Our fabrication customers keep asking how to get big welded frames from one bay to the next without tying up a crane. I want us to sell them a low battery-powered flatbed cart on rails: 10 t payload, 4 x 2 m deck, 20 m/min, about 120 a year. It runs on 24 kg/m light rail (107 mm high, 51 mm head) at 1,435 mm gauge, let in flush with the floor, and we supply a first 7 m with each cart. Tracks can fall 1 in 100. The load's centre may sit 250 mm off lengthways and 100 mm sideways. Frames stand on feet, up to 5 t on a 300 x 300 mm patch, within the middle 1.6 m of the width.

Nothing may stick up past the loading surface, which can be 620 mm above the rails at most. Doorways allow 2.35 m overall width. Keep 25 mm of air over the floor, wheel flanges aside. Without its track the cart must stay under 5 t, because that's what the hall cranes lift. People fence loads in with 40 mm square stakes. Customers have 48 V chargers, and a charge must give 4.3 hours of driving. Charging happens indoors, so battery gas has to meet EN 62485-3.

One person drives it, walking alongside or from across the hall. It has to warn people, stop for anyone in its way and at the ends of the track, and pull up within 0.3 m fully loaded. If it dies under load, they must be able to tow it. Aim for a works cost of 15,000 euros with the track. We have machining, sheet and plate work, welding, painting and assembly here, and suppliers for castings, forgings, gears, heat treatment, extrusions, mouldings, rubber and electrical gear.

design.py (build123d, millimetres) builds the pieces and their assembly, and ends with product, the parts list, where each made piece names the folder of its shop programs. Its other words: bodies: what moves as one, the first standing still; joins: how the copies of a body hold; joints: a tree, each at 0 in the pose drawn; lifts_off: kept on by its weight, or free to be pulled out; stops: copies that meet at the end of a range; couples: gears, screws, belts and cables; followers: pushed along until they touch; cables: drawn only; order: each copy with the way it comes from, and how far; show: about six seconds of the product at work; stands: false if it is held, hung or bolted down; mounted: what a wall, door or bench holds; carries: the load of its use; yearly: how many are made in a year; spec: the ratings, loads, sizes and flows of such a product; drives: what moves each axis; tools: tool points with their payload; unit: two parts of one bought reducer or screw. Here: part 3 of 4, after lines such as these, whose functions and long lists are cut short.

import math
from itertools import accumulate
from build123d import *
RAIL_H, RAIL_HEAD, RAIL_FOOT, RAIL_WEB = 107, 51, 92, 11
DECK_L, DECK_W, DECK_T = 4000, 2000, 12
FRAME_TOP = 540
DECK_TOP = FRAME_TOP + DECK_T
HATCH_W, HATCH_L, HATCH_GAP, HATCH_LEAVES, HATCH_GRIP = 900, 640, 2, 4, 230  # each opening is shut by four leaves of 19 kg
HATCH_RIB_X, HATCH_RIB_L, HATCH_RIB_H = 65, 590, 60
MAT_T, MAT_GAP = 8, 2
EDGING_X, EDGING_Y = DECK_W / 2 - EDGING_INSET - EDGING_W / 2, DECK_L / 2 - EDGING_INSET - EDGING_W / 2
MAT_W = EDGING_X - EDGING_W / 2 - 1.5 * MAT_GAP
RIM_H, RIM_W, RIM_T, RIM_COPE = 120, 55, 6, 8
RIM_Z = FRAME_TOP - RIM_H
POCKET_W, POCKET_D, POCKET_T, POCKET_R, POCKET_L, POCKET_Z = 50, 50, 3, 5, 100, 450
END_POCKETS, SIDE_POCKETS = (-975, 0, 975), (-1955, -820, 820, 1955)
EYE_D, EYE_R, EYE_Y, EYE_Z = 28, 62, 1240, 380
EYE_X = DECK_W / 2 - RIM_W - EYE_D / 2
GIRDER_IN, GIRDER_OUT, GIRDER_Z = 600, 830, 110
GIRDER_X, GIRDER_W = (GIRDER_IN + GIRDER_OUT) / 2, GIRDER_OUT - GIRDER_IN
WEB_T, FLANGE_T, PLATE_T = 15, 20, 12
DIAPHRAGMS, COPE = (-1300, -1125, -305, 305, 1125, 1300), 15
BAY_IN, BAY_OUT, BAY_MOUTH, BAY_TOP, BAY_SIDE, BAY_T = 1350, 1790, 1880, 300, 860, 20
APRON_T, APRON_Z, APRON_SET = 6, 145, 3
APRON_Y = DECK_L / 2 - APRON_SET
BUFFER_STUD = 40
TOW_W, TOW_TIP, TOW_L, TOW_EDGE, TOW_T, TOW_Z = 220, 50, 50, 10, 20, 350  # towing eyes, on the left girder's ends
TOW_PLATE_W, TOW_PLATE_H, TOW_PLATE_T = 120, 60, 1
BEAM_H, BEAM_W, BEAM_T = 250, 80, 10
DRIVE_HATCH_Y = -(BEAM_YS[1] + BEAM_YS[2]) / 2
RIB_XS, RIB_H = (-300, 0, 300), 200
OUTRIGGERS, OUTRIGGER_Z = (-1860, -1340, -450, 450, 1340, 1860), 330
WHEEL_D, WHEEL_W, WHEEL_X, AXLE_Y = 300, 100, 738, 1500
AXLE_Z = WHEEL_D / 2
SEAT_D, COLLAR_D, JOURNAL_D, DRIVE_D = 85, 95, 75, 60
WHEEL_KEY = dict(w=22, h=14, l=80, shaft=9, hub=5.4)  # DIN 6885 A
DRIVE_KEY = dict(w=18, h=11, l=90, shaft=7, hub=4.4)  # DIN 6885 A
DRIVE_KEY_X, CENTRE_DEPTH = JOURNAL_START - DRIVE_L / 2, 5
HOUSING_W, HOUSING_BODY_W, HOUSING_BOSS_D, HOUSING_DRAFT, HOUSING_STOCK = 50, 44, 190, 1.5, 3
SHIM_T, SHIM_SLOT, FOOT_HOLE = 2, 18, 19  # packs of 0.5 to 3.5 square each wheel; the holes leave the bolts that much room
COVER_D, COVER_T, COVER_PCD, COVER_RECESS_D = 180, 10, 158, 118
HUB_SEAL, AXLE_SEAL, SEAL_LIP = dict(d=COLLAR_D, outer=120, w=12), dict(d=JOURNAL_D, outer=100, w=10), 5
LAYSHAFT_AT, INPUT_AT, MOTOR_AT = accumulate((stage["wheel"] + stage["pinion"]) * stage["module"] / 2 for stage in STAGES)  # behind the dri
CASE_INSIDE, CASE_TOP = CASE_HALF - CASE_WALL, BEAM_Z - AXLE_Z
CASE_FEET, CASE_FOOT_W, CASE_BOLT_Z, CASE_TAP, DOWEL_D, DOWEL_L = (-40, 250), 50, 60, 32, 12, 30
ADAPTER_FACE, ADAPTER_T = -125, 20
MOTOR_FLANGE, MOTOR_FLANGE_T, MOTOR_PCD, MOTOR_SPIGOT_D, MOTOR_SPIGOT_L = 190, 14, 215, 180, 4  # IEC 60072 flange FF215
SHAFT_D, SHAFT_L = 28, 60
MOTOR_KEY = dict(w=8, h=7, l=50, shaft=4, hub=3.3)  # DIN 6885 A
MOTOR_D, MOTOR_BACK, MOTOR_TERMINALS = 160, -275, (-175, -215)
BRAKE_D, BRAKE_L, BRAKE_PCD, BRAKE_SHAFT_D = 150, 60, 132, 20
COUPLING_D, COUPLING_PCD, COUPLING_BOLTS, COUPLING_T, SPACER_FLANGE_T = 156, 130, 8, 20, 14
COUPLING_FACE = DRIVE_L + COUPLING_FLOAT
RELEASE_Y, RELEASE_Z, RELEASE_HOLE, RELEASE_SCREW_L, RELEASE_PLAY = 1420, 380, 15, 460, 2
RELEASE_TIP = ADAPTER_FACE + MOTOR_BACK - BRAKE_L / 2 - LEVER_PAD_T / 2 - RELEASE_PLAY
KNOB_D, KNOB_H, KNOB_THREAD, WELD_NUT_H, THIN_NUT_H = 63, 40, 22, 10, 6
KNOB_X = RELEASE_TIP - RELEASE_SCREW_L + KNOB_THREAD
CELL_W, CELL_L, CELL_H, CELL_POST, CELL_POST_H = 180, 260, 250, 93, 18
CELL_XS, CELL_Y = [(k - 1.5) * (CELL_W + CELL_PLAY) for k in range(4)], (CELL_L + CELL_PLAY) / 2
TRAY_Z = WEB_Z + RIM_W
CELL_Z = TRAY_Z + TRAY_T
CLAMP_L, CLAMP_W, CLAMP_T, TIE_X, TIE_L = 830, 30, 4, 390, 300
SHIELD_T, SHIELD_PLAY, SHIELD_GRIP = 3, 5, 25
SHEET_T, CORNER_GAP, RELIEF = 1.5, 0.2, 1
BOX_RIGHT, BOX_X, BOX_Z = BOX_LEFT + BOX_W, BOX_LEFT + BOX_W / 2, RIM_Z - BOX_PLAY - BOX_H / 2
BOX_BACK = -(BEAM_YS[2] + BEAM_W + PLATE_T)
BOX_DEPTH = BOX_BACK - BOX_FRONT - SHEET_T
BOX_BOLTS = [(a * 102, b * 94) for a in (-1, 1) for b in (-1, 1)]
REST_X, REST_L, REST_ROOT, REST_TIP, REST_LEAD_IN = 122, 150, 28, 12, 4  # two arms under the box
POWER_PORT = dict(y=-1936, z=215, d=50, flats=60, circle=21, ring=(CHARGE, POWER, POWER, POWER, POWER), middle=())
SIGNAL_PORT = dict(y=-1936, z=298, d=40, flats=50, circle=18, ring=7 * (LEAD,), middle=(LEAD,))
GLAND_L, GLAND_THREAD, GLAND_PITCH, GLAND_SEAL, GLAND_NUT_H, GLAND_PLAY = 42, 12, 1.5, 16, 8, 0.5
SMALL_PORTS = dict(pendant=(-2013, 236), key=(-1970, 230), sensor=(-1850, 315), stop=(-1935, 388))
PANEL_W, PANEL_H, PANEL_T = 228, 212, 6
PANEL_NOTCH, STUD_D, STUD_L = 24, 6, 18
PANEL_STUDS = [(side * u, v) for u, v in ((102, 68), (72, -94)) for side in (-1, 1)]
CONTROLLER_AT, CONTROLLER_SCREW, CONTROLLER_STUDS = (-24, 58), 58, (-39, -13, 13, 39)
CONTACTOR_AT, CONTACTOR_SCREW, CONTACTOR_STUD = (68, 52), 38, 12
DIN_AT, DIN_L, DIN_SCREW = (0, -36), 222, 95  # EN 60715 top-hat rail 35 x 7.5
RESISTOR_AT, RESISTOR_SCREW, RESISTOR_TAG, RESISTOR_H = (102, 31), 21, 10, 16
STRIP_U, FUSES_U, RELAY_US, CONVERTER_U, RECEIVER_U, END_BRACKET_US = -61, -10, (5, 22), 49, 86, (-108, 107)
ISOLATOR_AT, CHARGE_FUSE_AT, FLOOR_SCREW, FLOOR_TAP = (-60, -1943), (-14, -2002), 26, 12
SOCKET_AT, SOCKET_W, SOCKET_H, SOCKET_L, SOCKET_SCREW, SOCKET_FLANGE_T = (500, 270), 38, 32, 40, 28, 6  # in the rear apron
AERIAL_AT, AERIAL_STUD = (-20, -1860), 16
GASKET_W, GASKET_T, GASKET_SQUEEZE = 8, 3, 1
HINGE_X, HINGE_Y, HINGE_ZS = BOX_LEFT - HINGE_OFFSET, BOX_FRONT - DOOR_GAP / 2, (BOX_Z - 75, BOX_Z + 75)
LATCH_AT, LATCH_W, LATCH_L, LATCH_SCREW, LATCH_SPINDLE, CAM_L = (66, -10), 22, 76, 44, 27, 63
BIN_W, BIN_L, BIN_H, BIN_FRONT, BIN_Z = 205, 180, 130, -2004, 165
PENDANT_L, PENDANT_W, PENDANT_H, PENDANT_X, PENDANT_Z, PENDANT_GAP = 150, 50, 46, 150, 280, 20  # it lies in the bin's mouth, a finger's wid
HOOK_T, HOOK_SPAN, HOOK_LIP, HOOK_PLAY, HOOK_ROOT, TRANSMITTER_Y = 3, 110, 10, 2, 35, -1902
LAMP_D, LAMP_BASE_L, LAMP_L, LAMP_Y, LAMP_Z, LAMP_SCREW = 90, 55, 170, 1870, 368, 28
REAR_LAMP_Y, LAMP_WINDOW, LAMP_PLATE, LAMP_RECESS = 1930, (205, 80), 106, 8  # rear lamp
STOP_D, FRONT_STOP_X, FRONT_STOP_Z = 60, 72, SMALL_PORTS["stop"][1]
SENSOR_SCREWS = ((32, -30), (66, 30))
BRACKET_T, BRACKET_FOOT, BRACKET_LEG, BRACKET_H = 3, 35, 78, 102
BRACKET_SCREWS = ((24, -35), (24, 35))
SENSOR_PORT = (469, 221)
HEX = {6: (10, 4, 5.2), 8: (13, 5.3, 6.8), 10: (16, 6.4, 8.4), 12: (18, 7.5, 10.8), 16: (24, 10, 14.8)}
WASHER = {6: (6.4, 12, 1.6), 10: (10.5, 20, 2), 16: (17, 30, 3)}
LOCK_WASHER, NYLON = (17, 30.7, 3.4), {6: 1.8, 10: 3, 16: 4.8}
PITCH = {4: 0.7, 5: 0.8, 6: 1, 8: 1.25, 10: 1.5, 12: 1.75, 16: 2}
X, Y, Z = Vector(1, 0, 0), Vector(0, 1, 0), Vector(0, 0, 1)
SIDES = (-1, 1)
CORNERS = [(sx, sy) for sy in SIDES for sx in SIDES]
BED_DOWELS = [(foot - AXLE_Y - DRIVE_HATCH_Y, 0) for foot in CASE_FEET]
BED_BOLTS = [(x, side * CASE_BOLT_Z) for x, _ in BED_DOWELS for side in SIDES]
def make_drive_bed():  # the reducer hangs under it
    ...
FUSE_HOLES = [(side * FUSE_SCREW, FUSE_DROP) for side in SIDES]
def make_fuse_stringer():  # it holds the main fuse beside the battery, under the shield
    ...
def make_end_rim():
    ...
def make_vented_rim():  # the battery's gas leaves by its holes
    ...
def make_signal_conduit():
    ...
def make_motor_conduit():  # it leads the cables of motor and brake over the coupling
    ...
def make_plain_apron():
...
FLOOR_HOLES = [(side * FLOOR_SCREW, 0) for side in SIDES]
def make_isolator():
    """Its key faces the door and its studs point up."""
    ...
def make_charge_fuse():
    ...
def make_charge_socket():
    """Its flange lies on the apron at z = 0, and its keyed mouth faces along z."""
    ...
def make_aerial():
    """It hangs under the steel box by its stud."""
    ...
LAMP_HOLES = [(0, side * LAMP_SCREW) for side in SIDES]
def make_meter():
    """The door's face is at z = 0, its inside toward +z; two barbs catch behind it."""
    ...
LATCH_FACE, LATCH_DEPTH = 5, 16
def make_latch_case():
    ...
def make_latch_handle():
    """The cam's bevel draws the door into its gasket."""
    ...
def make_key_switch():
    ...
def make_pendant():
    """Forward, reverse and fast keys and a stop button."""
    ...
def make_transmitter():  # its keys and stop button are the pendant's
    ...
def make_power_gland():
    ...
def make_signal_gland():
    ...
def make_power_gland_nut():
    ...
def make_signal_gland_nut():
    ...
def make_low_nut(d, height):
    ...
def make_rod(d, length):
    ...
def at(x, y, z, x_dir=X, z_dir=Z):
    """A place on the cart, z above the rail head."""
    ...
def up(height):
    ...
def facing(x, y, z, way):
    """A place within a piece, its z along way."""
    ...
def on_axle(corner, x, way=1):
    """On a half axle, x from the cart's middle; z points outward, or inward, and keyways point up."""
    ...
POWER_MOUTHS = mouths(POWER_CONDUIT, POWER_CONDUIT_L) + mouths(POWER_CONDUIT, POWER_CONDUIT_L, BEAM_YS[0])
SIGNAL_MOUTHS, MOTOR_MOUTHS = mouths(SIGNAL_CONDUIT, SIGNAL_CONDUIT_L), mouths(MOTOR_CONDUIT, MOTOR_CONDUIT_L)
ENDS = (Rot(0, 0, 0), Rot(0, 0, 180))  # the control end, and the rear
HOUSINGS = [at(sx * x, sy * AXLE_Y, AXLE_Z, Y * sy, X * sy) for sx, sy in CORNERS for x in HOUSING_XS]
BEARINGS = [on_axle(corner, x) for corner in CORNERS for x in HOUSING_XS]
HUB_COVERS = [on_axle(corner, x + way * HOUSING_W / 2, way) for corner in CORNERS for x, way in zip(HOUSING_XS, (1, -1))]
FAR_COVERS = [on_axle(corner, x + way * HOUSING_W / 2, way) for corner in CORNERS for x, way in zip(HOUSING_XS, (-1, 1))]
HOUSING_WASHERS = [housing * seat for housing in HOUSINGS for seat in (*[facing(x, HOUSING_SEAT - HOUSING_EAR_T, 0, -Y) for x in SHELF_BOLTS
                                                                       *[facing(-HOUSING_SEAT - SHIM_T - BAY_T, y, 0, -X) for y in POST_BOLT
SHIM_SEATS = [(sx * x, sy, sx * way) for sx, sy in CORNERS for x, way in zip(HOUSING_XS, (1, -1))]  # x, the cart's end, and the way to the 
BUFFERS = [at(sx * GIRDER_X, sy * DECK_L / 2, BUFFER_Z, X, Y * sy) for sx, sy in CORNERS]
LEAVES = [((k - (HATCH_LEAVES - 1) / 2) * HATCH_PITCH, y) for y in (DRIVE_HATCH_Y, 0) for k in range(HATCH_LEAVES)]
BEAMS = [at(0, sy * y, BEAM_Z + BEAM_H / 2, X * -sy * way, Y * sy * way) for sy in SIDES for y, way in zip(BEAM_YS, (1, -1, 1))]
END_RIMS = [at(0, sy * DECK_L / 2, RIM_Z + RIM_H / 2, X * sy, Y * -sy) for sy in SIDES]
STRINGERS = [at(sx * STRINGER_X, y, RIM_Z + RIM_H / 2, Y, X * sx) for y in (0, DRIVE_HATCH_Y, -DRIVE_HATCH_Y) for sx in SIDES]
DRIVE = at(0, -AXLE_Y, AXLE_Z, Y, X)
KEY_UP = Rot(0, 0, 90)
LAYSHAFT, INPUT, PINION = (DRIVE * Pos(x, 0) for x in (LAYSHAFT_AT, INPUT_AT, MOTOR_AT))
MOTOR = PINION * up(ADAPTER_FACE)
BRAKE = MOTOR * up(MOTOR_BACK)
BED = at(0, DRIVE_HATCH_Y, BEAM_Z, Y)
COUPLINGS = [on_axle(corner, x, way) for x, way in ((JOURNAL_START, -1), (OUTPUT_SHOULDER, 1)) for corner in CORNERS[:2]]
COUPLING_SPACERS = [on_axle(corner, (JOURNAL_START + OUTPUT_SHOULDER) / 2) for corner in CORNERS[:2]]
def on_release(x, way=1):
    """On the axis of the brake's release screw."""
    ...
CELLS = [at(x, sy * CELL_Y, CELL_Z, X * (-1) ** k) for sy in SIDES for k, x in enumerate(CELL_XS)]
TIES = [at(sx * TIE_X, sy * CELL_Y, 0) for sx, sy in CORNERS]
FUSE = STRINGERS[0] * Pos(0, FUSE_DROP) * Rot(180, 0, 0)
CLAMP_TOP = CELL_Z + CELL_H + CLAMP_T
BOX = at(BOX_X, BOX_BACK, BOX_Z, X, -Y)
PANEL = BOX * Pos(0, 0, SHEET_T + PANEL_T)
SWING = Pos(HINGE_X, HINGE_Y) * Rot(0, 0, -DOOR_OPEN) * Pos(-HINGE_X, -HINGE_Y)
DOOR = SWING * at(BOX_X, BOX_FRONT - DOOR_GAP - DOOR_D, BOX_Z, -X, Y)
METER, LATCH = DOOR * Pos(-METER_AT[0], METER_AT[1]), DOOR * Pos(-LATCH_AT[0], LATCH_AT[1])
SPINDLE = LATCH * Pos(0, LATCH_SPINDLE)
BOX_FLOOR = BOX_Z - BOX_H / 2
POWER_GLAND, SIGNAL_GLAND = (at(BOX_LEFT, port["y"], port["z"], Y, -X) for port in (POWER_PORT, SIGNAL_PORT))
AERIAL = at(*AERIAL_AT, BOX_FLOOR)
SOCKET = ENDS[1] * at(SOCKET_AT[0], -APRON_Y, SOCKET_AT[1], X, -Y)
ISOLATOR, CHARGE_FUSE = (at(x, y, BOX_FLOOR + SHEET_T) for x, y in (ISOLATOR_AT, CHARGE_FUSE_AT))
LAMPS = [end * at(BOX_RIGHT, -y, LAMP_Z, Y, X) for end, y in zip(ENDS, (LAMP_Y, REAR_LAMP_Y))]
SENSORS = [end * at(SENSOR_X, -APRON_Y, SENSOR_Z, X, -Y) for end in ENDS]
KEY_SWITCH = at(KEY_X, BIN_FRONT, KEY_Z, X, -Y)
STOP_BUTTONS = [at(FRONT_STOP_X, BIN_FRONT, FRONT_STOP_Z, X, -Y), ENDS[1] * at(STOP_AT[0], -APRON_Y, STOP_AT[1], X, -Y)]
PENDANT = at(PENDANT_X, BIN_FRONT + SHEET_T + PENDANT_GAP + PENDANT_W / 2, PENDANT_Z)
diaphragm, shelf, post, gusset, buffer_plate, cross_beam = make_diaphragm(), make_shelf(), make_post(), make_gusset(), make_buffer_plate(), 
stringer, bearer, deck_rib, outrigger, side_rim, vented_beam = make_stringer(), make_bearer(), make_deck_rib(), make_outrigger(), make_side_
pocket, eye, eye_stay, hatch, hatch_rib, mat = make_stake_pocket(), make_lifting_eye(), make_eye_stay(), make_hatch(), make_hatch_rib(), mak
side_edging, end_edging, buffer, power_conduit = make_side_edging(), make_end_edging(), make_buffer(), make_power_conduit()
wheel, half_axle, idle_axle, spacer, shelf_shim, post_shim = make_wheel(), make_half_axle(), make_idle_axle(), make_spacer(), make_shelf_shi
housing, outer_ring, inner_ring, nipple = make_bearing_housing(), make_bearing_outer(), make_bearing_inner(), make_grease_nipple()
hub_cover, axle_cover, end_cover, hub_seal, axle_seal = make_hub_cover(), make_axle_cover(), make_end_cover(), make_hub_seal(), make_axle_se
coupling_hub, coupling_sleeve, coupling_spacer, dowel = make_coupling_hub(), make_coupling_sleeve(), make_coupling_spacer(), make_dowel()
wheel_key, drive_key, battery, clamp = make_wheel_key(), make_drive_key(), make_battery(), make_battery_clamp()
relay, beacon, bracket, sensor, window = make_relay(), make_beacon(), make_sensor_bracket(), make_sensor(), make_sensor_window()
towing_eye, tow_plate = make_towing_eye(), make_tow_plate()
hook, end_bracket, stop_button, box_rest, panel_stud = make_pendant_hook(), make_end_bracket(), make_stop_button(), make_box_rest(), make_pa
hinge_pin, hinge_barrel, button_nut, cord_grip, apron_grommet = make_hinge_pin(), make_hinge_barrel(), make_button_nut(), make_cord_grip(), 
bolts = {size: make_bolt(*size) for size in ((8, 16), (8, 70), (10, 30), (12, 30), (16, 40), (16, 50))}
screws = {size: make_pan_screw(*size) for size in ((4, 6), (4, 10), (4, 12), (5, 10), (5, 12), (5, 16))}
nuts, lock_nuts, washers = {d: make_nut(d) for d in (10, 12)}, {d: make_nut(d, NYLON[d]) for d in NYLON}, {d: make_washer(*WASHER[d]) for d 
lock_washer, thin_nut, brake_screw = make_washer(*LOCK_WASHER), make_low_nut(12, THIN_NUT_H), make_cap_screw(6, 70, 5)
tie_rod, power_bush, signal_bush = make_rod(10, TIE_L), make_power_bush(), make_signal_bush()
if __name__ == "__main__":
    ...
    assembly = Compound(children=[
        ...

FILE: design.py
        *[at(-GIRDER_X, sy * DECK_L / 2, TOW_Z, X * sy) * towing_eye for sy in SIDES],  # Towing eye
        *[at(-GIRDER_X, sy * DECK_L / 2, RIM_Z + RIM_H / 2, X * -sy, Y * sy) * up(TOW_PLATE_T / 2) * tow_plate for sy in SIDES],  # Tow plate
        *[place * cross_beam for place in BEAMS[:3]],  # Cross beam
        *[place * vented_beam for place in BEAMS[3:]],  # Vented beam
        STRINGERS[0] * make_fuse_stringer(),  # Fuse stringer-1
        *[place * stringer for place in STRINGERS[1:]],  # Stringer
        at(-RIM_W / 2, -DRIVE_HATCH_Y, RIM_Z + RIM_H / 2, Y, X) * stringer,  # Stringer-6
        *[at(0, sy * CELL_Y, TRAY_Z, X, -Z) * bearer for sy in SIDES],  # Bearer
        *[at(x, 0, 0, Y * sy, X * sy) * deck_rib for sy in SIDES for x in RIB_XS],  # Deck rib
        *[at(0, y, 0, X * sx, Y * -sx) * outrigger for sx in SIDES for y in OUTRIGGERS],  # Outrigger
        *[at(sx * DECK_W / 2, 0, RIM_Z + RIM_H / 2, Y, X * -sx) * side_rim for sx in SIDES],  # Side rim
        END_RIMS[0] * make_end_rim(),  # End rim-1
        END_RIMS[1] * make_vented_rim(),  # Vented rim-1
        *[at(x, sy * (DECK_L + POCKET_D) / 2, POCKET_Z) * pocket for sy in SIDES for x in END_POCKETS],  # Stake pocket
        *[at(sx * (DECK_W + POCKET_D) / 2, y, POCKET_Z, Y) * pocket for sx in SIDES for y in SIDE_POCKETS],  # Stake pocket
        *[at(sx * EYE_X, sy * EYE_Y, EYE_Z, Y) * eye for sx, sy in CORNERS],  # Lifting eye
        *[at(0, sy * EYE_Y + leg * EYE_R, 0, X * sx, Y * -sx) * eye_stay for sx, sy in CORNERS for leg in SIDES],  # Eye stay
        *[place * power_conduit for place in POWER_MOUTHS[::2]],  # Power conduit
        SIGNAL_MOUTHS[0] * make_signal_conduit(),  # Signal conduit-1
        MOTOR_MOUTHS[0] * make_motor_conduit(),  # Motor conduit-1
        *[place * power_bush for place in POWER_MOUTHS + MOTOR_MOUTHS],  # Power bush
        *[place * signal_bush for place in SIGNAL_MOUTHS],  # Signal bush
        at(0, APRON_T / 2 - APRON_Y, 0, -X, Y) * make_plain_apron(),  # Plain apron-1
        at(0, APRON_T / 2 - APRON_Y, 0, X, -Y) * make_sensor_apron(),  # Sensor apron-1
        at(0, APRON_Y - APRON_T / 2, 0, -X, Y) * make_rear_apron(),  # Rear apron-1
        at(APRON_T / 2 - BOX_RIGHT, REAR_LAMP_Y, LAMP_Z, Y, X) * make_lamp_plate(),  # Lamp plate-1
        BOX * up(-PLATE_T / 2) * make_box_hanger(),  # Box hanger-1
        *[at(BOX_X + side * REST_X, BOX_BACK, BOX_FLOOR, -Y, -X) * box_rest for side in SIDES],  # Box rest
        BED * make_drive_bed(),  # Drive bed-1
        at(0, 0, FRAME_TOP + DECK_T / 2) * make_front_deck(),  # Front deck-1
        at(0, 0, FRAME_TOP + DECK_T / 2) * make_middle_deck(),  # Middle deck-1
        at(0, 0, FRAME_TOP + DECK_T / 2) * make_rear_deck(),  # Rear deck-1
        *[at(x, y, FRAME_TOP + DECK_T / 2) * hatch for x, y in LEAVES],  # Hatch
        *[at(x + side * HATCH_RIB_X, y, FRAME_TOP, Y, X) * hatch_rib for x, y in LEAVES for side in SIDES],  # Hatch rib
        *[at(sx * EDGING_X, 0, DECK_TOP + MAT_T / 2, Y) * side_edging for sx in SIDES],  # Side edging
        *[at(0, sy * EDGING_Y, DECK_TOP + MAT_T / 2) * end_edging for sy in SIDES],  # End edging
        *[at(sx * (MAT_W + MAT_GAP) / 2, 0, DECK_TOP + MAT_T / 2, Y) * mat for sx in SIDES],  # Mat
        *[place * buffer for place in BUFFERS],  # Buffer
        *[place * facing(0, 0, -PLATE_T, -Z) * washers[16] for place in BUFFERS],  # Buffer washer
        *[place * facing(0, 0, -PLATE_T - WASHER[16][2], -Z) * lock_nuts[16] for place in BUFFERS],  # Buffer nut
        *[on_axle(corner, 0) * half_axle for corner in CORNERS[:2]],  # Half axle
        *[on_axle(corner, 0) * idle_axle for corner in CORNERS[2:]],  # Idle axle
        *[on_axle(corner, WHEEL_X - WHEEL_W / 2) * wheel for corner in CORNERS],  # Wheel
        *[on_axle(corner, WHEEL_X + WHEEL_W / 2) * spacer for corner in CORNERS],  # Spacer
        *[at(sx * WHEEL_X, sy * AXLE_Y, AXLE_Z + SEAT_D / 2 - WHEEL_KEY["shaft"]) * wheel_key for sx, sy in CORNERS],  # Wheel key
        *[place * housing for place in HOUSINGS],  # Bearing housing
        *[place * facing(HOUSING_BOSS_D / 2, 0, 0, X) * nipple for place in HOUSINGS],  # Grease nipple
        *[place * outer_ring for place in BEARINGS],  # Bearing outer ring
        *[place * inner_ring for place in BEARINGS],  # Bearing inner ring
        *[place * hub_cover for place in HUB_COVERS],  # Hub cover
        *[place * up(COVER_T - SEAL_LIP) * hub_seal for place in HUB_COVERS],  # Hub seal
        *[place * axle_cover for place in FAR_COVERS[:4:2]],  # Axle cover
        *[place * up(COVER_T - SEAL_LIP) * axle_seal for place in FAR_COVERS[:4:2]],  # Axle seal
        *[place * end_cover for place in FAR_COVERS[1::2] + FAR_COVERS[4::2]],  # End cover
        *[place * Pos(x, y, COVER_T) * bolts[8, 70] for place in FAR_COVERS for x, y in COVER_HOLES],  # Cover bolt
        *[at(x, sy * AXLE_Y, BAY_TOP - SHIM_T / 2, Y * sy, Z * -sy * way) * shelf_shim for x, sy, way in SHIM_SEATS],  # Shelf shim
        *[at(x, sy * (BAY_IN + SHIM_T / 2), AXLE_Z, Z, Y * way) * post_shim for x, sy, way in SHIM_SEATS],  # Post shim
        *[place * lock_washer for place in HOUSING_WASHERS],  # Housing washer
        *[place * up(LOCK_WASHER[2]) * bolts[16, 50] for place in HOUSING_WASHERS],  # Housing bolt
        DRIVE * make_reducer_case(),  # Reducer case-1
        DRIVE * KEY_UP * make_reducer_output(),  # Reducer output-1
        LAYSHAFT * make_reducer_layshaft(),  # Reducer layshaft-1
        INPUT * make_reducer_input(),  # Reducer input-1
        PINION * KEY_UP * make_reducer_pinion(),  # Reducer pinion-1
        *[BED * Pos(x, y, BEAM_T - DOWEL_L) * dowel for x, y in BED_DOWELS],  # Drive dowel
        *[BED * Pos(x, y, BEAM_T) * lock_washer for x, y in BED_BOLTS],  # Drive washer
        *[BED * Pos(x, y, BEAM_T + LOCK_WASHER[2]) * bolts[16, 40] for x, y in BED_BOLTS],  # Drive bolt
        MOTOR * make_motor_case(),  # Motor case-1
        MOTOR * KEY_UP * make_armature(),  # Armature-1
        MOTOR * Location(Plane((0, SHAFT_D / 2 - MOTOR_KEY["shaft"], MOTOR_KEY_Z), Z, Y)) * make_motor_key(),  # Motor key-1
        *[MOTOR * facing(x, y, -MOTOR_FLANGE_T, -Z) * bolts[12, 30] for x, y in MOTOR_HOLES],  # Motor bolt
        BRAKE * make_brake(),  # Brake-1
        BRAKE * KEY_UP * make_brake_disc(),  # Brake disc-1
        BRAKE * LEVER_PLACE * make_brake_lever(),  # Brake lever-1
        *[BRAKE * facing(x, y, -BRAKE_L, -Z) * brake_screw for x, y in BRAKE_HOLES],  # Brake screw
        on_release(-GIRDER_OUT, -1) * make_low_nut(12, WELD_NUT_H),  # Weld nut-1
        on_release(RELEASE_TIP) * make_rod(12, RELEASE_SCREW_L),  # Release screw-1
        on_release(KNOB_X, -1) * make_release_knob(),  # Release knob-1
        *[on_release(x) * thin_nut for x in (KNOB_X, -GIRDER_IN, THIN_NUT_H - GIRDER_IN)],  # Release nut
        *[at(sx * x, -AXLE_Y, AXLE_Z + DRIVE_D / 2 - DRIVE_KEY["shaft"]) * drive_key for x in (DRIVE_KEY_X, OUTPUT_KEY_X) for sx in SIDES],  # Drive key
        *[place * coupling_hub for place in COUPLINGS],  # Coupling hub
        *[place * coupling_sleeve for place in COUPLINGS],  # Coupling sleeve
        *[place * coupling_spacer for place in COUPLING_SPACERS],  # Coupling spacer
        *[place * Pos(x, y, COUPLING_FACE + SPACER_FLANGE_T) * bolts[10, 30] for place in COUPLINGS for x, y in COUPLING_HOLES],  # Coupling bolt
        at(0, 0, TRAY_Z) * make_battery_tray(),  # Battery tray-1
        *[place * battery for place in CELLS],  # Battery
        *[at(0, sy * CELL_Y - CLAMP_HOLES[0][1], CELL_Z + CELL_H) * clamp for sy in SIDES],  # Battery clamp
        *[place * up(TRAY_Z - 20 + TIE_L) * tie_rod for place in TIES],  # Tie rod
        *[place * up(CLAMP_TOP) * washers[10] for place in TIES],  # Tie washer
        *[place * up(z) * nuts[10] for z in (TRAY_Z, TRAY_Z - RIM_T - HEX[10][2]) for place in TIES],  # Tie nut
        *[place * up(CLAMP_TOP + WASHER[10][2]) * lock_nuts[10] for place in TIES],  # Clamp nut
        FUSE * make_main_fuse(),  # Main fuse-1

        *[FUSE * Pos(x, 0, 6) * screws[5, 12] for x, _ in FUSE_HOLES],  # Fuse screw
        at(0, 0, CELL_Z + CELL_H + CLAMP_W + SHIELD_T / 2) * make_battery_shield(),  # Battery shield-1
        BOX * make_control_box(),  # Control box-1
        BOX * up(BOX_DEPTH + SHEET_T / 2) * make_box_frame(),  # Box frame-1
        BOX * up(BOX_DEPTH + SHEET_T + GASKET_T / 2) * make_door_gasket(),  # Door gasket-1
        at(BIN_X, BIN_Y, BIN_Z) * make_pendant_bin(),  # Pendant bin-1
        *[at(PENDANT_X + side * HOOK_SPAN / 2, BIN_FRONT + SHEET_T, PENDANT_Z, Y, X) * hook for side in SIDES],  # Pendant hook
        at(BOX_RIGHT, BIN_FRONT, FRONT_STOP_Z, Y, X) * make_stop_bracket(),  # Stop bracket-1
        *[at(HINGE_X, HINGE_Y, z) * hinge_pin for z in HINGE_ZS],  # Hinge pin
        *[SWING * at(HINGE_X, HINGE_Y, z) * hinge_barrel for z in HINGE_ZS],  # Hinge barrel
        DOOR * make_door(),  # Door-1
        METER * make_meter(),  # Charge meter-1
        LATCH * make_latch_case(),  # Latch case-1
        SPINDLE * make_latch_handle(),  # Latch handle-1
        *[DOOR * Pos(x, y, SHEET_T) * screws[4, 6] for x, y in DOOR_HOLES],  # Latch screw
        PANEL * up(-PANEL_T / 2) * make_panel(),  # Panel-1
        *[BOX * Pos(u, v) * panel_stud for u, v in PANEL_STUDS],  # Panel stud
        *[PANEL * Pos(u, v) * washers[STUD_D] for u, v in PANEL_STUDS],  # Panel washer
        *[PANEL * Pos(u, v, WASHER[STUD_D][2]) * lock_nuts[STUD_D] for u, v in PANEL_STUDS],  # Panel nut
        *[BOX * Pos(u, v, SHEET_T) * bolts[8, 16] for u, v in BOX_BOLTS],  # Box bolt
        PANEL * Pos(*CONTROLLER_AT) * make_controller(),  # Controller-1
        PANEL * Pos(*CONTACTOR_AT) * make_contactor(),  # Contactor-1
        PANEL * Pos(*RESISTOR_AT) * make_precharge_resistor(),  # Precharge resistor-1
        *[PANEL * Pos(u, v, 5) * screws[4, 10] for u, v in GEAR_HOLES],  # Panel screw
        PANEL * Pos(*DIN_AT) * make_din_rail(),  # DIN rail-1
        *[PANEL * Pos(u, v, 1) * screws[4, 6] for u, v in DIN_HOLES],  # DIN screw
        PANEL * Pos(STRIP_U, DIN_AT[1]) * make_terminal_strip(),  # Terminal strip-1
        PANEL * Pos(FUSES_U, DIN_AT[1]) * make_fuse_terminals(),  # Fuse terminals-1
        *[PANEL * Pos(u, DIN_AT[1]) * end_bracket for u in END_BRACKET_US],  # End bracket
        *[PANEL * Pos(u, DIN_AT[1]) * relay for u in RELAY_US],  # Relay
        PANEL * Pos(CONVERTER_U, DIN_AT[1]) * make_converter(),  # Converter-1
        PANEL * Pos(RECEIVER_U, DIN_AT[1]) * make_receiver(),  # Radio receiver-1
        ISOLATOR * make_isolator(),  # Isolator-1
        CHARGE_FUSE * make_charge_fuse(),  # Charge fuse-1
        SOCKET * make_charge_socket(),  # Charge socket-1
        *[SOCKET * Pos(x, y, SOCKET_FLANGE_T) * screws[5, 12] for x, y in SOCKET_SCREWS],  # Socket screw
        *[at(x, y, BOX_FLOOR, X, -Z) * screws[5, 12] for x, y in FLOOR_SCREWS],  # Floor screw
        AERIAL * make_aerial(),  # Aerial-1
        AERIAL * up(SHEET_T) * nuts[12],  # Aerial nut-1
        POWER_GLAND * make_power_gland(),  # Power gland-1
        SIGNAL_GLAND * make_signal_gland(),  # Signal gland-1
        POWER_GLAND * up(-SHEET_T - GLAND_NUT_H) * make_power_gland_nut(),  # Power gland nut-1
        SIGNAL_GLAND * up(-SHEET_T - GLAND_NUT_H) * make_signal_gland_nut(),  # Signal gland nut-1
        *[at(BOX_RIGHT, y, z, Y, -X) * cord_grip for y, z in (*SMALL_PORTS.values(), (-LAMP_Y, LAMP_Z))],  # Cord grip
        *[end * at(SENSOR_PORT[0], -APRON_Y, SENSOR_PORT[1], X, Y) * apron_grommet for end in ENDS],  # Apron grommet
        LAMPS[1] * facing(0, 0, 0, -Z) * apron_grommet,  # Apron grommet-3
        *[place * beacon for place in LAMPS],  # Beacon
        *[LAMPS[0] * facing(x, y, -SHEET_T, -Z) * screws[5, 12] for x, y in LAMP_HOLES],  # Front lamp screw
        *[LAMPS[1] * facing(x, y, -APRON_T, -Z) * screws[5, 16] for x, y in LAMP_HOLES],  # Rear lamp screw
        *[place * bracket for place in SENSORS],  # Sensor bracket
        *[place * Pos(x, y, BRACKET_T) * screws[5, 10] for place in SENSORS for x, y in BRACKET_SCREWS],  # Bracket screw
        *[place * sensor for place in SENSORS],  # Obstacle sensor
        *[place * window for place in SENSORS],  # Sensor window
        *[place * facing(BRACKET_T, y, z, X) * screws[4, 12] for place in SENSORS for z, y in SENSOR_SCREWS],  # Sensor screw
        KEY_SWITCH * make_key_switch(),  # Key switch-1
        *[place * stop_button for place in STOP_BUTTONS],  # Stop button
        *[place * facing(0, 0, -wall, -Z) * button_nut for place, wall in zip((KEY_SWITCH, *STOP_BUTTONS), (SHEET_T, BRACKET_T, APRON_T))],  # Button nut
        PENDANT * make_pendant(),  # Pendant-1
        at(PENDANT_X, TRANSMITTER_Y, BIN_Z + SHEET_T, Y) * make_transmitter(),  # Radio transmitter-1
    ])


# Pieces

YELLOW, BLACK, GREY, ZINC = "#ffb000 paint", "#1c1c1e paint", "#d9dbd8 paint", "zinc steel"
S235, C45, DC01 = "mild steel S235", "steel C45", "steel DC01"


def made(material, finish, *names, **more):
    return {name: {"folder": name.lower().replace(" ", "_"), "material": material, "finish": finish, **more} for name in names}


def bought(name, finish, grams, material="steel", **more):
    return {"bought": name, "finish": finish, "material": material, "grams": grams, **more}


def thread(d, start, end, male=False, pitch=None):
    return {"male": male, "d": d, "pitch": pitch or PITCH[d], "from": list(start), "to": list(end)}


def gland_thread(port, male=True):
    return [thread(port["d"], (0, 0, 0), (0, 0, -GLAND_THREAD if male else GLAND_NUT_H), male, GLAND_PITCH)]


def standard(name, *pieces):
    return {piece: {"bought": name} for piece in pieces}


REDUCER = "foot-mounted helical reducer, three stages, 70.7:1, 1600 N m"
MOTOR_NAME = "DC traction motor 48 V 1.6 kW 1500 rpm with flange FF215 and 130 C thermostat"
BRAKE_NAME = "spring-applied disc brake 24 V 25 W 16 N m with hand release and monitoring contact"
COUPLING_NAME = "gear coupling half with crowned teeth, bore 60, 2350 N m"
BEARING_NAME = "spherical roller bearing 22215, 75 x 130 x 31"
SENSOR_NAME = "photoelectric obstacle sensor 24 V 2 W, range 3 m"
LATCH_NAME, HINGE_NAME = "quarter-turn cabinet latch", "weld-on pin hinge 10 x 60"
FLOOR_THREADS = [thread(5, (x, y, 0), (x, y, FLOOR_TAP)) for x, y in FLOOR_HOLES]
BUTTON_THREAD = [thread(22, (0, 0, 0), (0, 0, -18), True, 1)]

PIECES = {
    **made(S235, YELLOW, "Girder web", "Cheek", "Top flange", "Bottom flange", "Diaphragm", "Shelf", "Post", "Gusset", "Buffer plate", "Cross beam", "Stringer",
           "Fuse stringer", "Bearer", "Deck rib", "Outrigger", "Side rim", "End rim", "Stake pocket", "Eye stay", "Power conduit", "Signal conduit", "Motor conduit",
           "Plain apron", "Sensor apron", "Rear apron", "Lamp plate", "Box hanger", "Drive bed", "Front deck", "Middle deck", "Rear deck", "Hatch", "Hatch rib", "Battery tray",
           "Vented beam", "Vented rim", "Box rest", "Towing eye"),
    **made("structural steel S355", YELLOW, "Lifting eye"),
    **made(S235, "#55514f paint", "Side edging", "End edging"),
    **made("rubber", "#6f6b67 rubber", "Mat"),
    **made(S235, "#d8243a paint", "Wedge sole", "Wedge web", "Wedge strap"),
    **made("alloy steel 42CrMo4", BLACK, "Wheel"),
    **made(C45, "blackened steel", "Half axle", "Idle axle", "Spacer"),
    **made(DC01, ZINC, "Shelf shim", "Post shim"),
    **made("ductile iron", BLACK, "Bearing housing"),
    **made(S235, BLACK, "Hub cover", "Axle cover", "End cover", "Battery clamp", "Magnet arm"),
    **made("PP", "dark grey plastic", "Battery shield"),
    **made(DC01, GREY, "Control box", "Box frame", "Door", "Pendant bin", "Pendant hook", "Stop bracket"),
    **made("foam", "#c4c6c3 rubber", "Door gasket"),
    **made("aluminium 5052-H32", "#4a4c4e paint", "Panel"),
    **made(S235, "#1f78b8 paint", "Sensor bracket"),
    "Rail": bought("light rail 24 kg/m, 7 m", "blackened steel", 171000),
    "Buffer": bought("polyurethane buffer 86 x 100 with M16 stud", "#ee2c38 plastic", 780, "TPU", threads=[thread(16, (0, 0, 0), (0, 0, -BUFFER_STUD), True)]),
    "Tow plate": bought("printed aluminium plate 120 x 60 x 1: rigid bar only, hitch it before opening the brake, 20 m/min at most", "aluminium", 19, "aluminium"),
    "Bearing outer ring": bought(BEARING_NAME, "steel", 600),
    "Bearing inner ring": bought(BEARING_NAME, "steel", 1100),
    "Hub seal": bought("shaft seal DIN 3760 A 95 x 120 x 12", "black rubber", 70, "rubber NBR"),
    "Axle seal": bought("shaft seal DIN 3760 A 75 x 100 x 10", "black rubber", 50, "rubber NBR"),
    "Grease nipple": bought("grease nipple DIN 71412 A M8x1", ZINC, 6, threads=[thread(8, (0, 0, 0), (0, 0, -5.5), True, 1)]),
    "Wheel key": bought("parallel key DIN 6885 A 22 x 14 x 80", "steel", 180),
    "Drive key": bought("parallel key DIN 6885 A 18 x 11 x 90", "steel", 130),
    "Motor key": bought("parallel key DIN 6885 A 8 x 7 x 50", "steel", 21),
    "Reducer case": bought(REDUCER, "#3c5a78 paint", 46000, "cast iron", threads=[
        *[thread(16, (x, CASE_TOP, z), (x, CASE_TOP - CASE_TAP, z)) for x, z in CASE_BOLTS],
        *[thread(12, (MOTOR_AT + x, y, ADAPTER_FACE), (MOTOR_AT + x, y, ADAPTER_FACE + ADAPTER_T)) for x, y in MOTOR_HOLES]]),
    "Reducer output": bought(REDUCER, "steel", 21000),
    "Reducer layshaft": bought(REDUCER, "steel", 4200),
    "Reducer input": bought(REDUCER, "steel", 2000),
    "Reducer pinion": bought(REDUCER, "steel", 600),
    "Motor case": bought(MOTOR_NAME, "#3c5a78 paint", 21000, threads=[thread(6, (x, y, MOTOR_BACK), (x, y, MOTOR_BACK + 14)) for x, y in BRAKE_HOLES]),
    "Armature": bought(MOTOR_NAME, "copper", 10000),
    "Brake": bought(BRAKE_NAME, BLACK, 4600),
    "Brake disc": bought(BRAKE_NAME, "steel", 500),
    "Brake lever": bought(BRAKE_NAME, ZINC, 600),
    "Weld nut": bought("hexagon weld nut M12", YELLOW, 14, S235, threads=[thread(12, (0, 0, 0), (0, 0, WELD_NUT_H))]),
    "Release knob": bought("star knob DIN 6336 K 63 M12", "black plastic", 60, "bakelite", threads=[thread(12, (0, 0, 0), (0, 0, KNOB_THREAD + 2))]),
    "Coupling hub": bought(COUPLING_NAME, "blackened steel", 2200),
    "Coupling sleeve": bought(COUPLING_NAME, "blackened steel", 2200,
                              threads=[thread(10, (x, y, COUPLING_FACE), (x, y, COUPLING_FACE - COUPLING_T)) for x, y in COUPLING_HOLES]),
    "Coupling spacer": bought("flanged spacer 300 for a gear coupling, 2350 N m", "blackened steel", 6400),
    **dict.fromkeys(("Housing washer", "Drive washer"), bought("wedge lock washer pair DIN 25201 M16, wide", "blackened steel", 11)),
    "Battery": bought("sealed lead-acid traction battery 6 V 180 Ah", "#33363a plastic", 31000, "PP"),
    "Main fuse": bought("ignition-protected slow fuse 160 A 80 V in its holder", "black plastic", 160, "PBT-GF30 V0"),
    "Isolator": bought("battery isolator switch 48 V with resettable 100 A breaker", "black plastic", 260, "PBT-GF30 V0", threads=FLOOR_THREADS),
    "Charge fuse": bought("fuse 40 A 58 V in its holder", "black plastic", 45, "PBT-GF30 V0", threads=FLOOR_THREADS),
    "Charge socket": bought("keyed, shrouded two-pole charging socket 50 A with a normally closed 3 A pilot contact that the plug opens", "dark grey plastic", 60, "PC V0"),
    "Controller": bought("four-quadrant DC motor controller 48 V 150 A with timed current limit, stall cut-out, thermostat input, brake output, contactor driver "
                         "and volt-free lamp contact",
                         "black plastic", 1100, "aluminium"),
    "Precharge resistor": bought("aluminium-clad resistor 220 ohm 25 W", "aluminium", 25, "aluminium"),
    "Contactor": bought("DC contactor 150 A, coil 24 V 8 W", "black plastic", 380, "PBT-GF30 V0"),
    "DIN rail": bought("top-hat rail EN 60715 35 x 7.5", ZINC, 75),
    "Terminal strip": bought(f"terminal strip, {len(STRIP_WAYS)} push-in ways of {STRIP_PITCH} with four points each, plug-in bridges and rail clip", "#c9c9c4 plastic", 130, "PA6"),
    "Fuse terminals": bought("two fuse terminals 6.2 with 5 A fuses and rail clip", "black plastic", 36, "PA6"),
    "End bracket": bought("end bracket for a terminal row, with rail clip", "#c9c9c4 plastic", 4, "PA6"),
    "Relay": bought("direction relay 24 V, two changeovers, on its socket with rail clip", "black plastic", 70, "PA6"),
    "Converter": bought("short-circuit-proof DC-DC converter 48 V to 24 V 100 W with rail clip", "dark grey plastic", 280, "PC V0"),
    "Radio receiver": bought("radio control receiver 24 V 3 W with stop contact and rail clip", "dark grey plastic", 180, "PC V0"),
    "Radio transmitter": bought("radio hand transmitter 433 MHz with three keys, emergency stop button and its own cells", "#2c2e30 plastic", 160, "ABS"),
    "Limit switch": bought("bistable magnetic limit switch 24 V 3 A, range 80 mm", "dark grey plastic", 220, "PBT-GF30"),
    "Limit magnet": bought("potted actuating magnet for a limit switch", "dark grey plastic", 600, "PBT-GF30"),
    "Aerial": bought("puck aerial 433 MHz with M12 stud", "black plastic", 55, "ABS", threads=[thread(12, (0, 0, 0), (0, 0, AERIAL_STUD), True)]),
    "Charge meter": bought("snap-in battery charge meter 48 V", "dark grey plastic", 35, "ABS"),
    "Beacon": bought("warning lamp with sounder, LED, 24 V 3 W", "#ff2a30 plastic", 350, "PC", threads=[thread(5, (x, y, 0), (x, y, 14)) for x, y in LAMP_HOLES]),
    "Obstacle sensor": bought(SENSOR_NAME, "#d8483c plastic", 170, "ABS", threads=[thread(4, (0, y, z), (-11, y, z)) for z, y in SENSOR_SCREWS]),
    "Sensor window": bought(SENSOR_NAME, "#6e1c1a plastic", 12, "acrylic"),
    "Key switch": bought("key switch 22 mm, three positions: pendant, off, radio; 24 V 3 A", "black plastic", 60, "PA6", threads=BUTTON_THREAD),
    "Stop button": bought("emergency stop button 22 mm, 24 V 3 A", "red plastic", 70, "PA6", threads=BUTTON_THREAD),
    "Button nut": bought("panel nut M22x1", "black plastic", 4, "PA6", threads=[thread(22, (0, 0, 0), (0, 0, 6), False, 1)]),
    "Pendant": bought("slim pendant 24 V with three keys and emergency stop button", "#e04838 plastic", 380, "ABS"),
    "Latch case": bought(LATCH_NAME, BLACK, 90, "zinc", threads=[thread(4, (0, side * LATCH_SCREW, 0), (0, side * LATCH_SCREW, -LATCH_FACE)) for side in SIDES]),
    "Latch handle": bought(LATCH_NAME, BLACK, 60, "zinc"),
    "Hinge pin": bought(HINGE_NAME, GREY, 20, S235),
    "Hinge barrel": bought(HINGE_NAME, GREY, 15, S235),
    "Power gland": bought("cable gland M50x1.5 with sealing ring and insert for 4 x 10 and 1 x 6", "black plastic", 90, "PA6", threads=gland_thread(POWER_PORT)),
    "Signal gland": bought("cable gland M40x1.5 with sealing ring and insert for 8 x 5", "black plastic", 60, "PA6", threads=gland_thread(SIGNAL_PORT)),
    "Power gland nut": bought("lock nut M50x1.5", "black plastic", 11, "PA6", threads=gland_thread(POWER_PORT, male=False)),
    "Signal gland nut": bought("lock nut M40x1.5", "black plastic", 8, "PA6", threads=gland_thread(SIGNAL_PORT, male=False)),
    "Cord grip": bought("snap-in sealing cord grip for a 5 cable in a 12 hole", "black plastic", 1, "PA6"),
    "Apron grommet": bought("grommet for a 12 hole, 6 wall", "black rubber", 1, "rubber EPDM"),
    "Power bush": bought("conduit end bush for a 38 bore", "black rubber", 4, "rubber EPDM"),
    "Signal bush": bought("conduit end bush for a 22 bore", "black rubber", 2, "rubber EPDM"),
    **standard("ISO4762 M6x70", "Brake screw"), **standard(f"ISO2338 {DOWEL_D}x{DOWEL_L}", "Drive dowel"),
    **standard("ISO4017 M16x40", "Drive bolt"), **standard("ISO4017 M12x30", "Motor bolt"), **standard("ISO4017 M10x30", "Coupling bolt"),
    **standard("ISO4017 M8x16", "Box bolt"),
    **standard(f"STUD M{STUD_D}x{STUD_L}", "Panel stud"), **standard(f"ISO7089 M{STUD_D}", "Panel washer"), **standard(f"ISO7040 M{STUD_D}", "Panel nut"),
    "Housing bolt": {"bought": "ISO4017 M16x50", "finish": "blackened steel"},
    "Cover bolt": {"bought": "ISO4017 M8x70", "finish": "blackened steel"},
    **standard("ISO7045 M4x6", "Latch screw", "DIN screw"), **standard("ISO7045 M4x10", "Panel screw"), **standard("ISO7045 M4x12", "Sensor screw"),
    **standard("ISO7045 M5x10", "Bracket screw"), **standard("ISO7045 M5x12", "Fuse screw", "Floor screw", "Front lamp screw", "Socket screw"),
    **standard("ISO7045 M5x16", "Rear lamp screw", "Limit screw"),
    **standard("ISO7040 M16", "Buffer nut"), **standard("ISO7040 M10", "Clamp nut"),
    **standard("ISO4032 M12", "Aerial nut"), **standard("ISO4032 M10", "Tie nut"), **standard("ISO4035 M12", "Release nut"),
    **standard("ISO7089 M16", "Buffer washer"), **standard("ISO7089 M10", "Tie washer"),
    **standard(f"ROD M12x{RELEASE_SCREW_L}", "Release screw"), **standard(f"ROD M10x{TIE_L}", "Tie rod"),
}


# Joins and order of assembly


def named(piece, *numbers):
    return [f"{piece}-{n}" for n in numbers]


def first(piece, count, after=0):
    return named(piece, *range(after + 1, after + count + 1))


def put(copies, way, travel):
    return {"put": [copies] if isinstance(copies, str) else copies, "from": list(way), "travel": travel}


def led(copies, *moves):
    """A step along several straight moves, from its place outward."""
    return {"put": [copies] if isinstance(copies, str) else copies, "path": [list(move) for move in moves]}


def group(name, base, *steps):
    return {"group": name, "steps": [{"put": [base] if isinstance(base, str) else base}, *steps]}


def joined(how, copies, *others):
    return [[copy, other, how] for copy in ([copies] if isinstance(copies, str) else copies) for other in others]


def girder(side):
    """Steps and MAG welds of the left (0) or right (1) girder."""
    sx, (inner, outer), bottom = SIDES[side], first("Girder web", 2, 2 * side), f"Bottom flange-{side + 1}"
    diaphragms = first("Diaphragm", len(DIAPHRAGMS), side * len(DIAPHRAGMS))
    steps = [put(diaphragms, X * sx, 250), put(outer, X * sx, 100), put(bottom, -Z, 100)]
    welds = joined("weld", diaphragms, inner, outer) + joined("weld", bottom, inner, outer)
    for k, sy in ((side + 1, -1), (side + 3, 1)):
        cheeks = first("Cheek", 2, 2 * k - 2)
        steps += [put(cheeks, Y * sy, 100), put(f"Top flange-{k}", Z, 100), put(f"Shelf-{k}", -Z, 300), put(f"Post-{k}", -Z, 300), put(f"Gusset-{k}", X * sx, 100),
                  put(f"Buffer plate-{k}", Y * sy, 100)]
        welds += joined("weld", cheeks[0], inner) + joined("weld", cheeks[1], outer) + joined("weld", f"Top flange-{k}", inner, outer, *cheeks)
        welds += joined("weld", [f"Shelf-{k}", f"Buffer plate-{k}"], *cheeks) + joined("weld", f"Post-{k}", inner, outer, f"Shelf-{k}") + joined("weld", f"Gusset-{k}",
            outer, f"Post-{k}")
    return group(f"girder {side + 1}", inner, *steps), welds


BATTERY_BEAMS = ["Cross beam-1", "Vented beam-1"]


def frame():
    """Steps and MAG welds of the frame."""
    (left, left_welds), (right, right_welds) = girder(0), girder(1)
    decks, side_rims, middle_stringers = ["Front deck-1", "Middle deck-1", "Rear deck-1"], first("Side rim", 2), ["Fuse stringer-1", "Stringer-1"]
    beams, end_rims = (first("Cross beam", 3), first("Vented beam", 3)), ("End rim-1", "Vented rim-1")
    steps = [put("@girder 1", Z, 100), put("@girder 2", X, 100), put(first("Bearer", 2), Z, 450), put(BATTERY_BEAMS, Z, 300), put(middle_stringers, Z, 150)]
    welds = left_welds + right_welds + joined("weld", first("Bearer", 2) + beams[0][:2] + beams[1][:2], "Girder web-1", "Girder web-3")
    welds += joined("weld", middle_stringers, *BATTERY_BEAMS)
    for end, sy in enumerate(SIDES):
        ribs, (near, middle, far) = first("Deck rib", 3, 3 * end), beams[end]
        stringers, rim = named("Stringer", 4, 5, 6) if end else named("Stringer", 2, 3), end_rims[end]
        steps += [put(ribs, Y * sy, 150), put(middle, Y * sy, 950), put(far, Z, 300), put(stringers, Z, 150)]
        welds += joined("weld", ribs, near, middle) + joined("weld", stringers, middle, far) + joined("weld", far, *named("Cheek", 4 * end + 1, 4 * end + 3))
        welds += joined("weld", rim, *side_rims, *first("Buffer plate", 2, 2 * end), *first("Stake pocket", 3, 3 * end))
        welds += joined("weld", decks[2 * end], rim, f"End edging-{end + 1}", middle, far, *ribs, *stringers, *first("Lifting eye", 2, 2 * end), *first("Eye stay", 4, 4 * end))
        welds += joined("weld", f"Power conduit-{end + 1}", middle, far)
        welds += joined("weld", decks[1], decks[2 * end], near, *ribs)
    for side, sx in enumerate(SIDES):
        outriggers, rim, outer = first("Outrigger", 6, 6 * side), side_rims[side], f"Girder web-{2 * side + 2}"
        steps.append(put(outriggers, X * sx, 100))
        for k in (side + 1, side + 3):
            eye, stays = f"Lifting eye-{k}", first("Eye stay", 2, 2 * k - 2)
            steps += [put(stays, X * sx, 100), put(eye, X * sx, 100)]
            welds += joined("weld", stays, outer, eye) + joined("weld", eye, rim)
        steps.append(put(rim, X * sx, 100))
        welds += joined("weld", rim, *outriggers, *first("Stake pocket", 4, 6 + 4 * side)) + joined("weld", outriggers[2:4], outer)
        welds += joined("weld", outriggers[:2], f"Cheek-{2 * side + 2}") + joined("weld", outriggers[4:], f"Cheek-{2 * side + 6}")
        welds += joined("weld", decks, rim, outer, f"Side edging-{side + 1}") + joined("weld", decks[1], f"Girder web-{2 * side + 1}", middle_stringers[side])
    steps += [put(["Power conduit-1", "Signal conduit-1", "Motor conduit-1"], -Y, 3850), put("Power conduit-2", Y, 1750), put("Box hanger-1", -Y, 50),
              put(first("Box rest", 2), -Y, 50), put("End rim-1", -Y, 100), put("Vented rim-1", Y, 100),
              put(["Plain apron-1", "Sensor apron-1"], -Y, 50), put("Rear apron-1", Y, 50), put("Lamp plate-1", -Z, 300),
              put("Towing eye-1", -Y, 60), put("Towing eye-2", Y, 60),
              put("Drive bed-1", Z, 300), put("Weld nut-1", -X, 30), put("Battery tray-1", Z, 400), put(decks[1], Z, 100), put(decks[::2], Z, 100),
              put(first("Side edging", 2), Z, 50), put(first("End edging", 2), Z, 50), put(first("Stake pocket", 14), Z, 150)]
    welds += joined("weld", "Plain apron-1", "End rim-1", "Buffer plate-1") + joined("weld", "Sensor apron-1", "End rim-1", "Buffer plate-2")
    welds += joined("weld", "Rear apron-1", "Vented rim-1", *first("Buffer plate", 2, 2), "Lamp plate-1")
    welds += joined("weld", ["Box hanger-1", "Motor conduit-1", "Drive bed-1"], "Cross beam-3") + joined("weld", "Drive bed-1", "Cross beam-2")
    welds += joined("weld", "Weld nut-1", "Cheek-2") + joined("weld", first("Box rest", 2), "Box hanger-1")
    welds += joined("weld", "Towing eye-1", "Buffer plate-1") + joined("weld", "Towing eye-2", "Buffer plate-3")
    welds += joined("weld", "Battery tray-1", *first("Bearer", 2)) + joined("weld", "Signal conduit-1", *beams[0][::2], *beams[1][::2])
    return [left, right], steps, welds


def coupling_steps(n, shaft, way):
    """Key, hub and sleeve n go on a shaft's end, and the join that holds them."""
    hub = f"Coupling hub-{n}"
    return [put(f"Drive key-{n}", Z, 30), put([hub, f"Coupling sleeve-{n}"], way, 120)], joined("press", hub, shaft)


def wheel_unit(k):
    """Wheel k on its axle, with bearings, housings and covers; a front wheel also gets its half of the coupling."""
    out, axle, driven = X * CORNERS[k - 1][0], AXLES[k - 1], k <= 2
    groups = [group(f"axle cover {k}", f"Axle cover-{k}", put(f"Axle seal-{k}", out, 30))] if driven else []
    steps = [put(f"Wheel key-{k}", Z, 30), put(f"Wheel-{k}", out, 200), put(f"Spacer-{k}", out, 80)]
    joins = joined("press", [f"Wheel-{k}", *first("Bearing inner ring", 2, 2 * k - 2)], axle) + joined("glue", f"Spacer-{k}", axle)
    for n, way, travel, far_cover in ((2 * k - 1, -out, 200, f"@axle cover {k}" if driven else f"End cover-{k + 2}"), (2 * k, out, 100, f"End cover-{k}")):
        groups.append(group(f"hub cover {n}", f"Hub cover-{n}", put(f"Hub seal-{n}", way, 30)))
        steps += [put(f"@hub cover {n}", way, travel), put([f"Bearing inner ring-{n}", f"Bearing outer ring-{n}"], way, travel), put(f"Bearing housing-{n}", way, travel),
                  put(far_cover, way, travel), put(first("Cover bolt", 4, 4 * n - 4), way, 90), put(f"Grease nipple-{n}", Y * CORNERS[k - 1][1], 20)]
        joins += joined("press", f"Hub seal-{n}", f"Hub cover-{n}")
    if driven:
        coupling, fit = coupling_steps(k, axle, -out)
        steps, joins = steps + coupling, joins + fit + joined("press", f"Axle seal-{k}", f"Axle cover-{k}")
    return [*groups, group(f"wheel {k}", axle, *steps)], joins


def wheel_fitting(k):
    """Steps that lift wheel k into its bay, shim it square and bolt its two housings to shelf and post."""
    (sx, sy), housings = CORNERS[k - 1], (2 * k - 1, 2 * k)
    upward, level = ([4 * n - 4 + j for n in housings for j in pair] for pair in ((1, 2), (3, 4)))
    shims = [led(f"{piece}-{n}", X * sx * way * aside, -Z * 400) for n, way in zip(housings, SIDES) for piece, aside in (("Shelf shim", 250), ("Post shim", 50))]
    return [put(f"@wheel {k}", -Z, 350), *shims,
            *[put(named(piece, *numbers), way, 60) for numbers, way in ((level, Y * -sy), (upward, -Z)) for piece in ("Housing washer", "Housing bolt")]]


def direction(place, way=Z):
    return [round(v, 5) for v in (place * Pos(way)).position - place.position]


GIRDERS, FRAME_STEPS, FRAME_WELDS = frame()
AXLES = first("Half axle", 2) + first("Idle axle", 2)
WHEEL_UNITS = [wheel_unit(k) for k in range(1, 5)]
OUTPUT_ENDS = [coupling_steps(n, "Reducer output-1", X * sx) for n, sx in zip((3, 4), SIDES)]
HATCHES = first("Hatch", len(LEAVES))
DOOR_INSIDE = Vector(direction(DOOR))
RAIL_MODULES = ["Terminal strip-1", "Fuse terminals-1", *first("Relay", 2), "Converter-1", "Radio receiver-1", *first("End bracket", 2)]

# Screws that have no lock washer, lock nut or counter nut are set with threadlocker.
JOINS = [
    *FRAME_WELDS, *[join for _, joins in WHEEL_UNITS + OUTPUT_ENDS for join in joins], *joined("press", first("Drive dowel", 2), "Reducer case-1"),
    *[weld for k in range(1, 5) for weld in joined("weld", f"Wedge web-{k}", f"Wedge sole-{k}", f"Wedge strap-{k}")],
    *[weld for k in range(1, 5) for weld in joined("weld", f"Wedge sole-{k}", f"Wedge strap-{k}", f"Rail-{2 - k % 2}")],  # to the rail on site, preheated
    *joined("weld", first("Magnet arm", 2), "Rail-1"),
    *[weld for k, leaf in enumerate(HATCHES) for weld in joined("weld", first("Hatch rib", 2, 2 * k), leaf)],
    *joined("rests", HATCHES[:HATCH_LEAVES], "Cross beam-2", "Cross beam-3"), *joined("rests", HATCHES[HATCH_LEAVES:], *BATTERY_BEAMS),
    *joined("rests", first("Mat", 2), "Front deck-1", "Middle deck-1", "Rear deck-1"),
    *joined("rests", first("Battery", 8), "Battery tray-1"),  # the clamps and their tie rods also press them down
    *joined("rests", "Battery shield-1", *first("Battery clamp", 2)),
    *[fit for k, pipe in enumerate([*first("Power conduit", 2), "Motor conduit-1"]) for fit in joined("press", first("Power bush", 2, 2 * k), pipe)],
    *joined("press", first("Signal bush", 2), "Signal conduit-1"),
    *joined("glue", "Tow plate-1", "End rim-1"), *joined("glue", "Tow plate-2", "Vented rim-1"),
    *joined("weld", ["Box frame-1", "Pendant bin-1", "Stop bracket-1", *first("Hinge pin", 2)], "Control box-1"),  # TIG
    *joined("weld", first("Hinge barrel", 2), "Door-1"), *joined("weld", first("Pendant hook", 2), "Pendant bin-1"), *joined("glue", "Door gasket-1", "Box frame-1"),
    *joined("clamp", RAIL_MODULES, "DIN rail-1"), *joined("snap", "Charge meter-1", "Door-1"),
    *joined("rests", "Pendant-1", *first("Pendant hook", 2)), *joined("rests", "Radio transmitter-1", "Pendant bin-1"),
    *joined("press", first("Panel stud", 4), "Control box-1"), *joined("snap", first("Cord grip", 5), "Control box-1"),
    *joined("snap", "Apron grommet-1", "Sensor apron-1"), *joined("snap", "Apron grommet-2", "Rear apron-1"), *joined("snap", "Apron grommet-3", "Lamp plate-1"),
]

# The frame lies on its back while its underside is welded and wheels and drive go in; all ways are given for the upright cart
ORDER = [
    *GIRDERS, *[step for steps, _ in WHEEL_UNITS for step in steps],
    group("motor", ["Motor case-1", "Armature-1"], put("Motor key-1", Z, 20), put(["Brake-1", "Brake disc-1", "Brake lever-1"], -X, 60), put(first("Brake screw", 3), -X, 90)),
    group("drive", ["Reducer case-1", "Reducer output-1", "Reducer layshaft-1", "Reducer input-1", "Reducer pinion-1"], put(first("Drive dowel", 2), Z, 30),
          *[step for steps, _ in OUTPUT_ENDS for step in steps], put("@motor", -X, 100), put(first("Motor bolt", 4), -X, 50)),
    group("release screw", "Release screw-1", put("Release nut-1", -X, 40), put("Release knob-1", -X, 40)),
    group("panel", "Panel-1", put(["Controller-1", "Contactor-1", "Precharge resistor-1", "DIN rail-1"], -Y, 50),
          put(first("Panel screw", len(GEAR_HOLES)) + first("DIN screw", 2), -Y, 80), put(RAIL_MODULES, X, 240)),
    group("box shell", "Control box-1", put("Box frame-1", -Y, 30), put(["Pendant bin-1", "Stop bracket-1"], X, 50), put(first("Pendant hook", 2), Z, 60),
          put(first("Hinge pin", 2) + first("Hinge barrel", 2), -X, 30), put("Door-1", direction(DOOR, -X), 30),
          put(first("Panel stud", 4), Y, 30)),  # powder coated, with the studs masked, before it is fitted out
    group("control box", "@box shell", put(first("Cord grip", 5), X, 20),
          put("Radio transmitter-1", Z, 150), put(["Key switch-1", "Stop button-1"], -Y, 60), led("Button nut-1", Y * 50, Z * 100),
          put("Button nut-2", Y, 50), put("Beacon-1", X, 60), led(first("Front lamp screw", 2), -X * 40, -Z * 20, -Y * 200),
          put(["Charge meter-1", "Latch case-1", "Latch handle-1"], -DOOR_INSIDE, 40), put(first("Latch screw", 2), DOOR_INSIDE, 20),
          put("Aerial-1", -Z, 30), led("Aerial nut-1", Z * 40, -Y * 200), put("@panel", -Y, 260),
          put(first("Panel washer", 4), -Y, 260), put(first("Panel nut", 4), -Y, 260), put("Door gasket-1", -Y, 2)),
    *[group(f"sensor {k}", f"Sensor bracket-{k}", put([f"Obstacle sensor-{k}", f"Sensor window-{k}"], X * sy, 30),
            put(first("Sensor screw", 2, 2 * k - 2), X * -sy, 20)) for k, sy in ((1, -1), (2, 1))],
    *[group(f"hatch {k + 1}", leaf, put(first("Hatch rib", 2, 2 * k), -Z, 60)) for k, leaf in enumerate(HATCHES)],
    *[group(f"wedge {k}", f"Wedge sole-{k}", put(f"Wedge web-{k}", Z, 30), put(f"Wedge strap-{k}", Z, 120)) for k in range(1, 5)],
    {"group": "cart", "steps": [
        {"put": ["@girder 1"]}, *FRAME_STEPS[1:],
        *[step for end, sy in enumerate(SIDES) for step in (put(first("Buffer", 2, 2 * end), Y * sy, 60), put(first("Buffer washer", 2, 2 * end), Y * -sy, 40),
            put(first("Buffer nut", 2, 2 * end), Y * -sy, 40))],
        put([*named("Power bush", 1, 3, 5), "Signal bush-1"], -Y, 30), put([*named("Power bush", 2, 4, 6), "Signal bush-2"], Y, 30),
        put("Main fuse-1", Z, 150), put(first("Fuse screw", 2), X, 60), put("@release screw", -X, 500), put("Release nut-2", X, 180), put("Release nut-3", X, 180),
        *[step for k in range(1, 5) for step in wheel_fitting(k)], put(first("Limit switch", 2), -Z, 80), put(first("Limit screw", 4), -Z, 80),
        put("@drive", -Z, 400), put(first("Drive washer", 4), Z, 100), put(first("Drive bolt", 4), Z, 100), put(first("Coupling spacer", 2), -Z, 250),
        *[led(first("Coupling bolt", COUPLING_BOLTS // 2, (2 * k + half) * COUPLING_BOLTS // 2), direction(place, Z * 40), direction(place, way * 30), -Z * 300)
          for k, place in enumerate(COUPLINGS) for half, way in enumerate((Y, -Y))],
        put("@control box", -Y, 300), put(first("Box bolt", 4), -Y, 260),
        put(["Power gland-1", "Signal gland-1"], -X, 30), led(["Power gland nut-1", "Signal gland nut-1"], X * 30, -Y * 160), led("Isolator-1", Z * 30, -Y * 160),
        led("Charge fuse-1", Z * 30, -X * 20, -Y * 80), put(first("Floor screw", 4), -Z, 170),
        led("Pendant-1", Z * 20, -Y * 150), put("Apron grommet-3", -X, 20), led("Beacon-2", -X * 10, -Z * 300),
        put(first("Rear lamp screw", 2), X, 30), put(["Stop button-2", "Charge socket-1"], Y, 60), put("Button nut-3", -Y, 60), put(first("Socket screw", 2), Y, 30),
        *[step for k, sy in ((1, -1), (2, 1)) for step in (put([f"@sensor {k}"], Y * sy, 50), put(first("Bracket screw", 2, 2 * k - 2), Y * sy, 30),
            put(f"Apron grommet-{k}", Y * sy, 20))],
        put("Tow plate-1", -Y, 30), put("Tow plate-2", Y, 30),
        put(first("Tie rod", 4), Z, 400), put(first("Tie nut", 4), Z, 400), put(first("Tie nut", 4, 4), -Z, 180),
        put(first("Battery", 8), Z, 400), put(first("Battery clamp", 2), Z, 150), put(first("Tie washer", 4), Z, 150), put(first("Clamp nut", 4), Z, 150),
        put("Battery shield-1", Z, 150), *[put(f"@hatch {k + 1}", Z, 100) for k in range(len(HATCHES))], put(first("Mat", 2), Z, 50)]},
    {"put": first("Rail", 2)}, *[put(f"@wedge {k}", Z, 50) for k in range(1, 5)],
    put(first("Magnet arm", 2), X, 50), put(first("Limit magnet", 2), Z, 50), put(first("Limit screw", 4, 4), Z, 80), put("@cart", Z, 200),
]


# Cables


def spot(place, x=0, y=0, z=0):
    return (place * Pos(x, y, z)).position


def cart(x, y, z):
    return Vector(x, y, z + RAIL_H)


def cable(d, colour, *corners, on_door=0):
    """A cable along straight runs with round bends; its last on_door bends and its end move with the door."""
    points = [(corners[0], (corners[1] - corners[0]).normalized())]
    for k in range(1, len(corners) - 1):
        before, after = corners[k] - corners[k - 1], corners[k + 1] - corners[k]
        room = min(before.length / (1 if k == 1 else 2), after.length / (1 if k == len(corners) - 2 else 2)) - 0.5
        reach = min(room, 6 * d * max(math.tan(math.radians(before.get_angle(after)) / 2), 0.5))
        points += [(corners[k] - before.normalized() * reach, before.normalized()), (corners[k] + after.normalized() * reach, after.normalized())]
    points.append((corners[-1], (corners[-1] - corners[-2]).normalized()))
    fixed = len(points) - (2 * on_door + 1 if on_door else 0)
    return {"d": d, "finish": f"{colour} rubber", "through": [["frame" if k < fixed else "door", [round(v, 2) for v in point], [round(v, 4) for v in way]] for k,
        (point, way) in enumerate(points)]}


def terminal(u, size, way, row):
    """A terminal of a module on the rail; row is 1 above and -1 below."""
    width, height, depth, ways = size
    return spot(PANEL, u + (way + 0.5) * width / ways - width / 2, DIN_AT[1] + row * (height / 2 - 6), depth - 14)
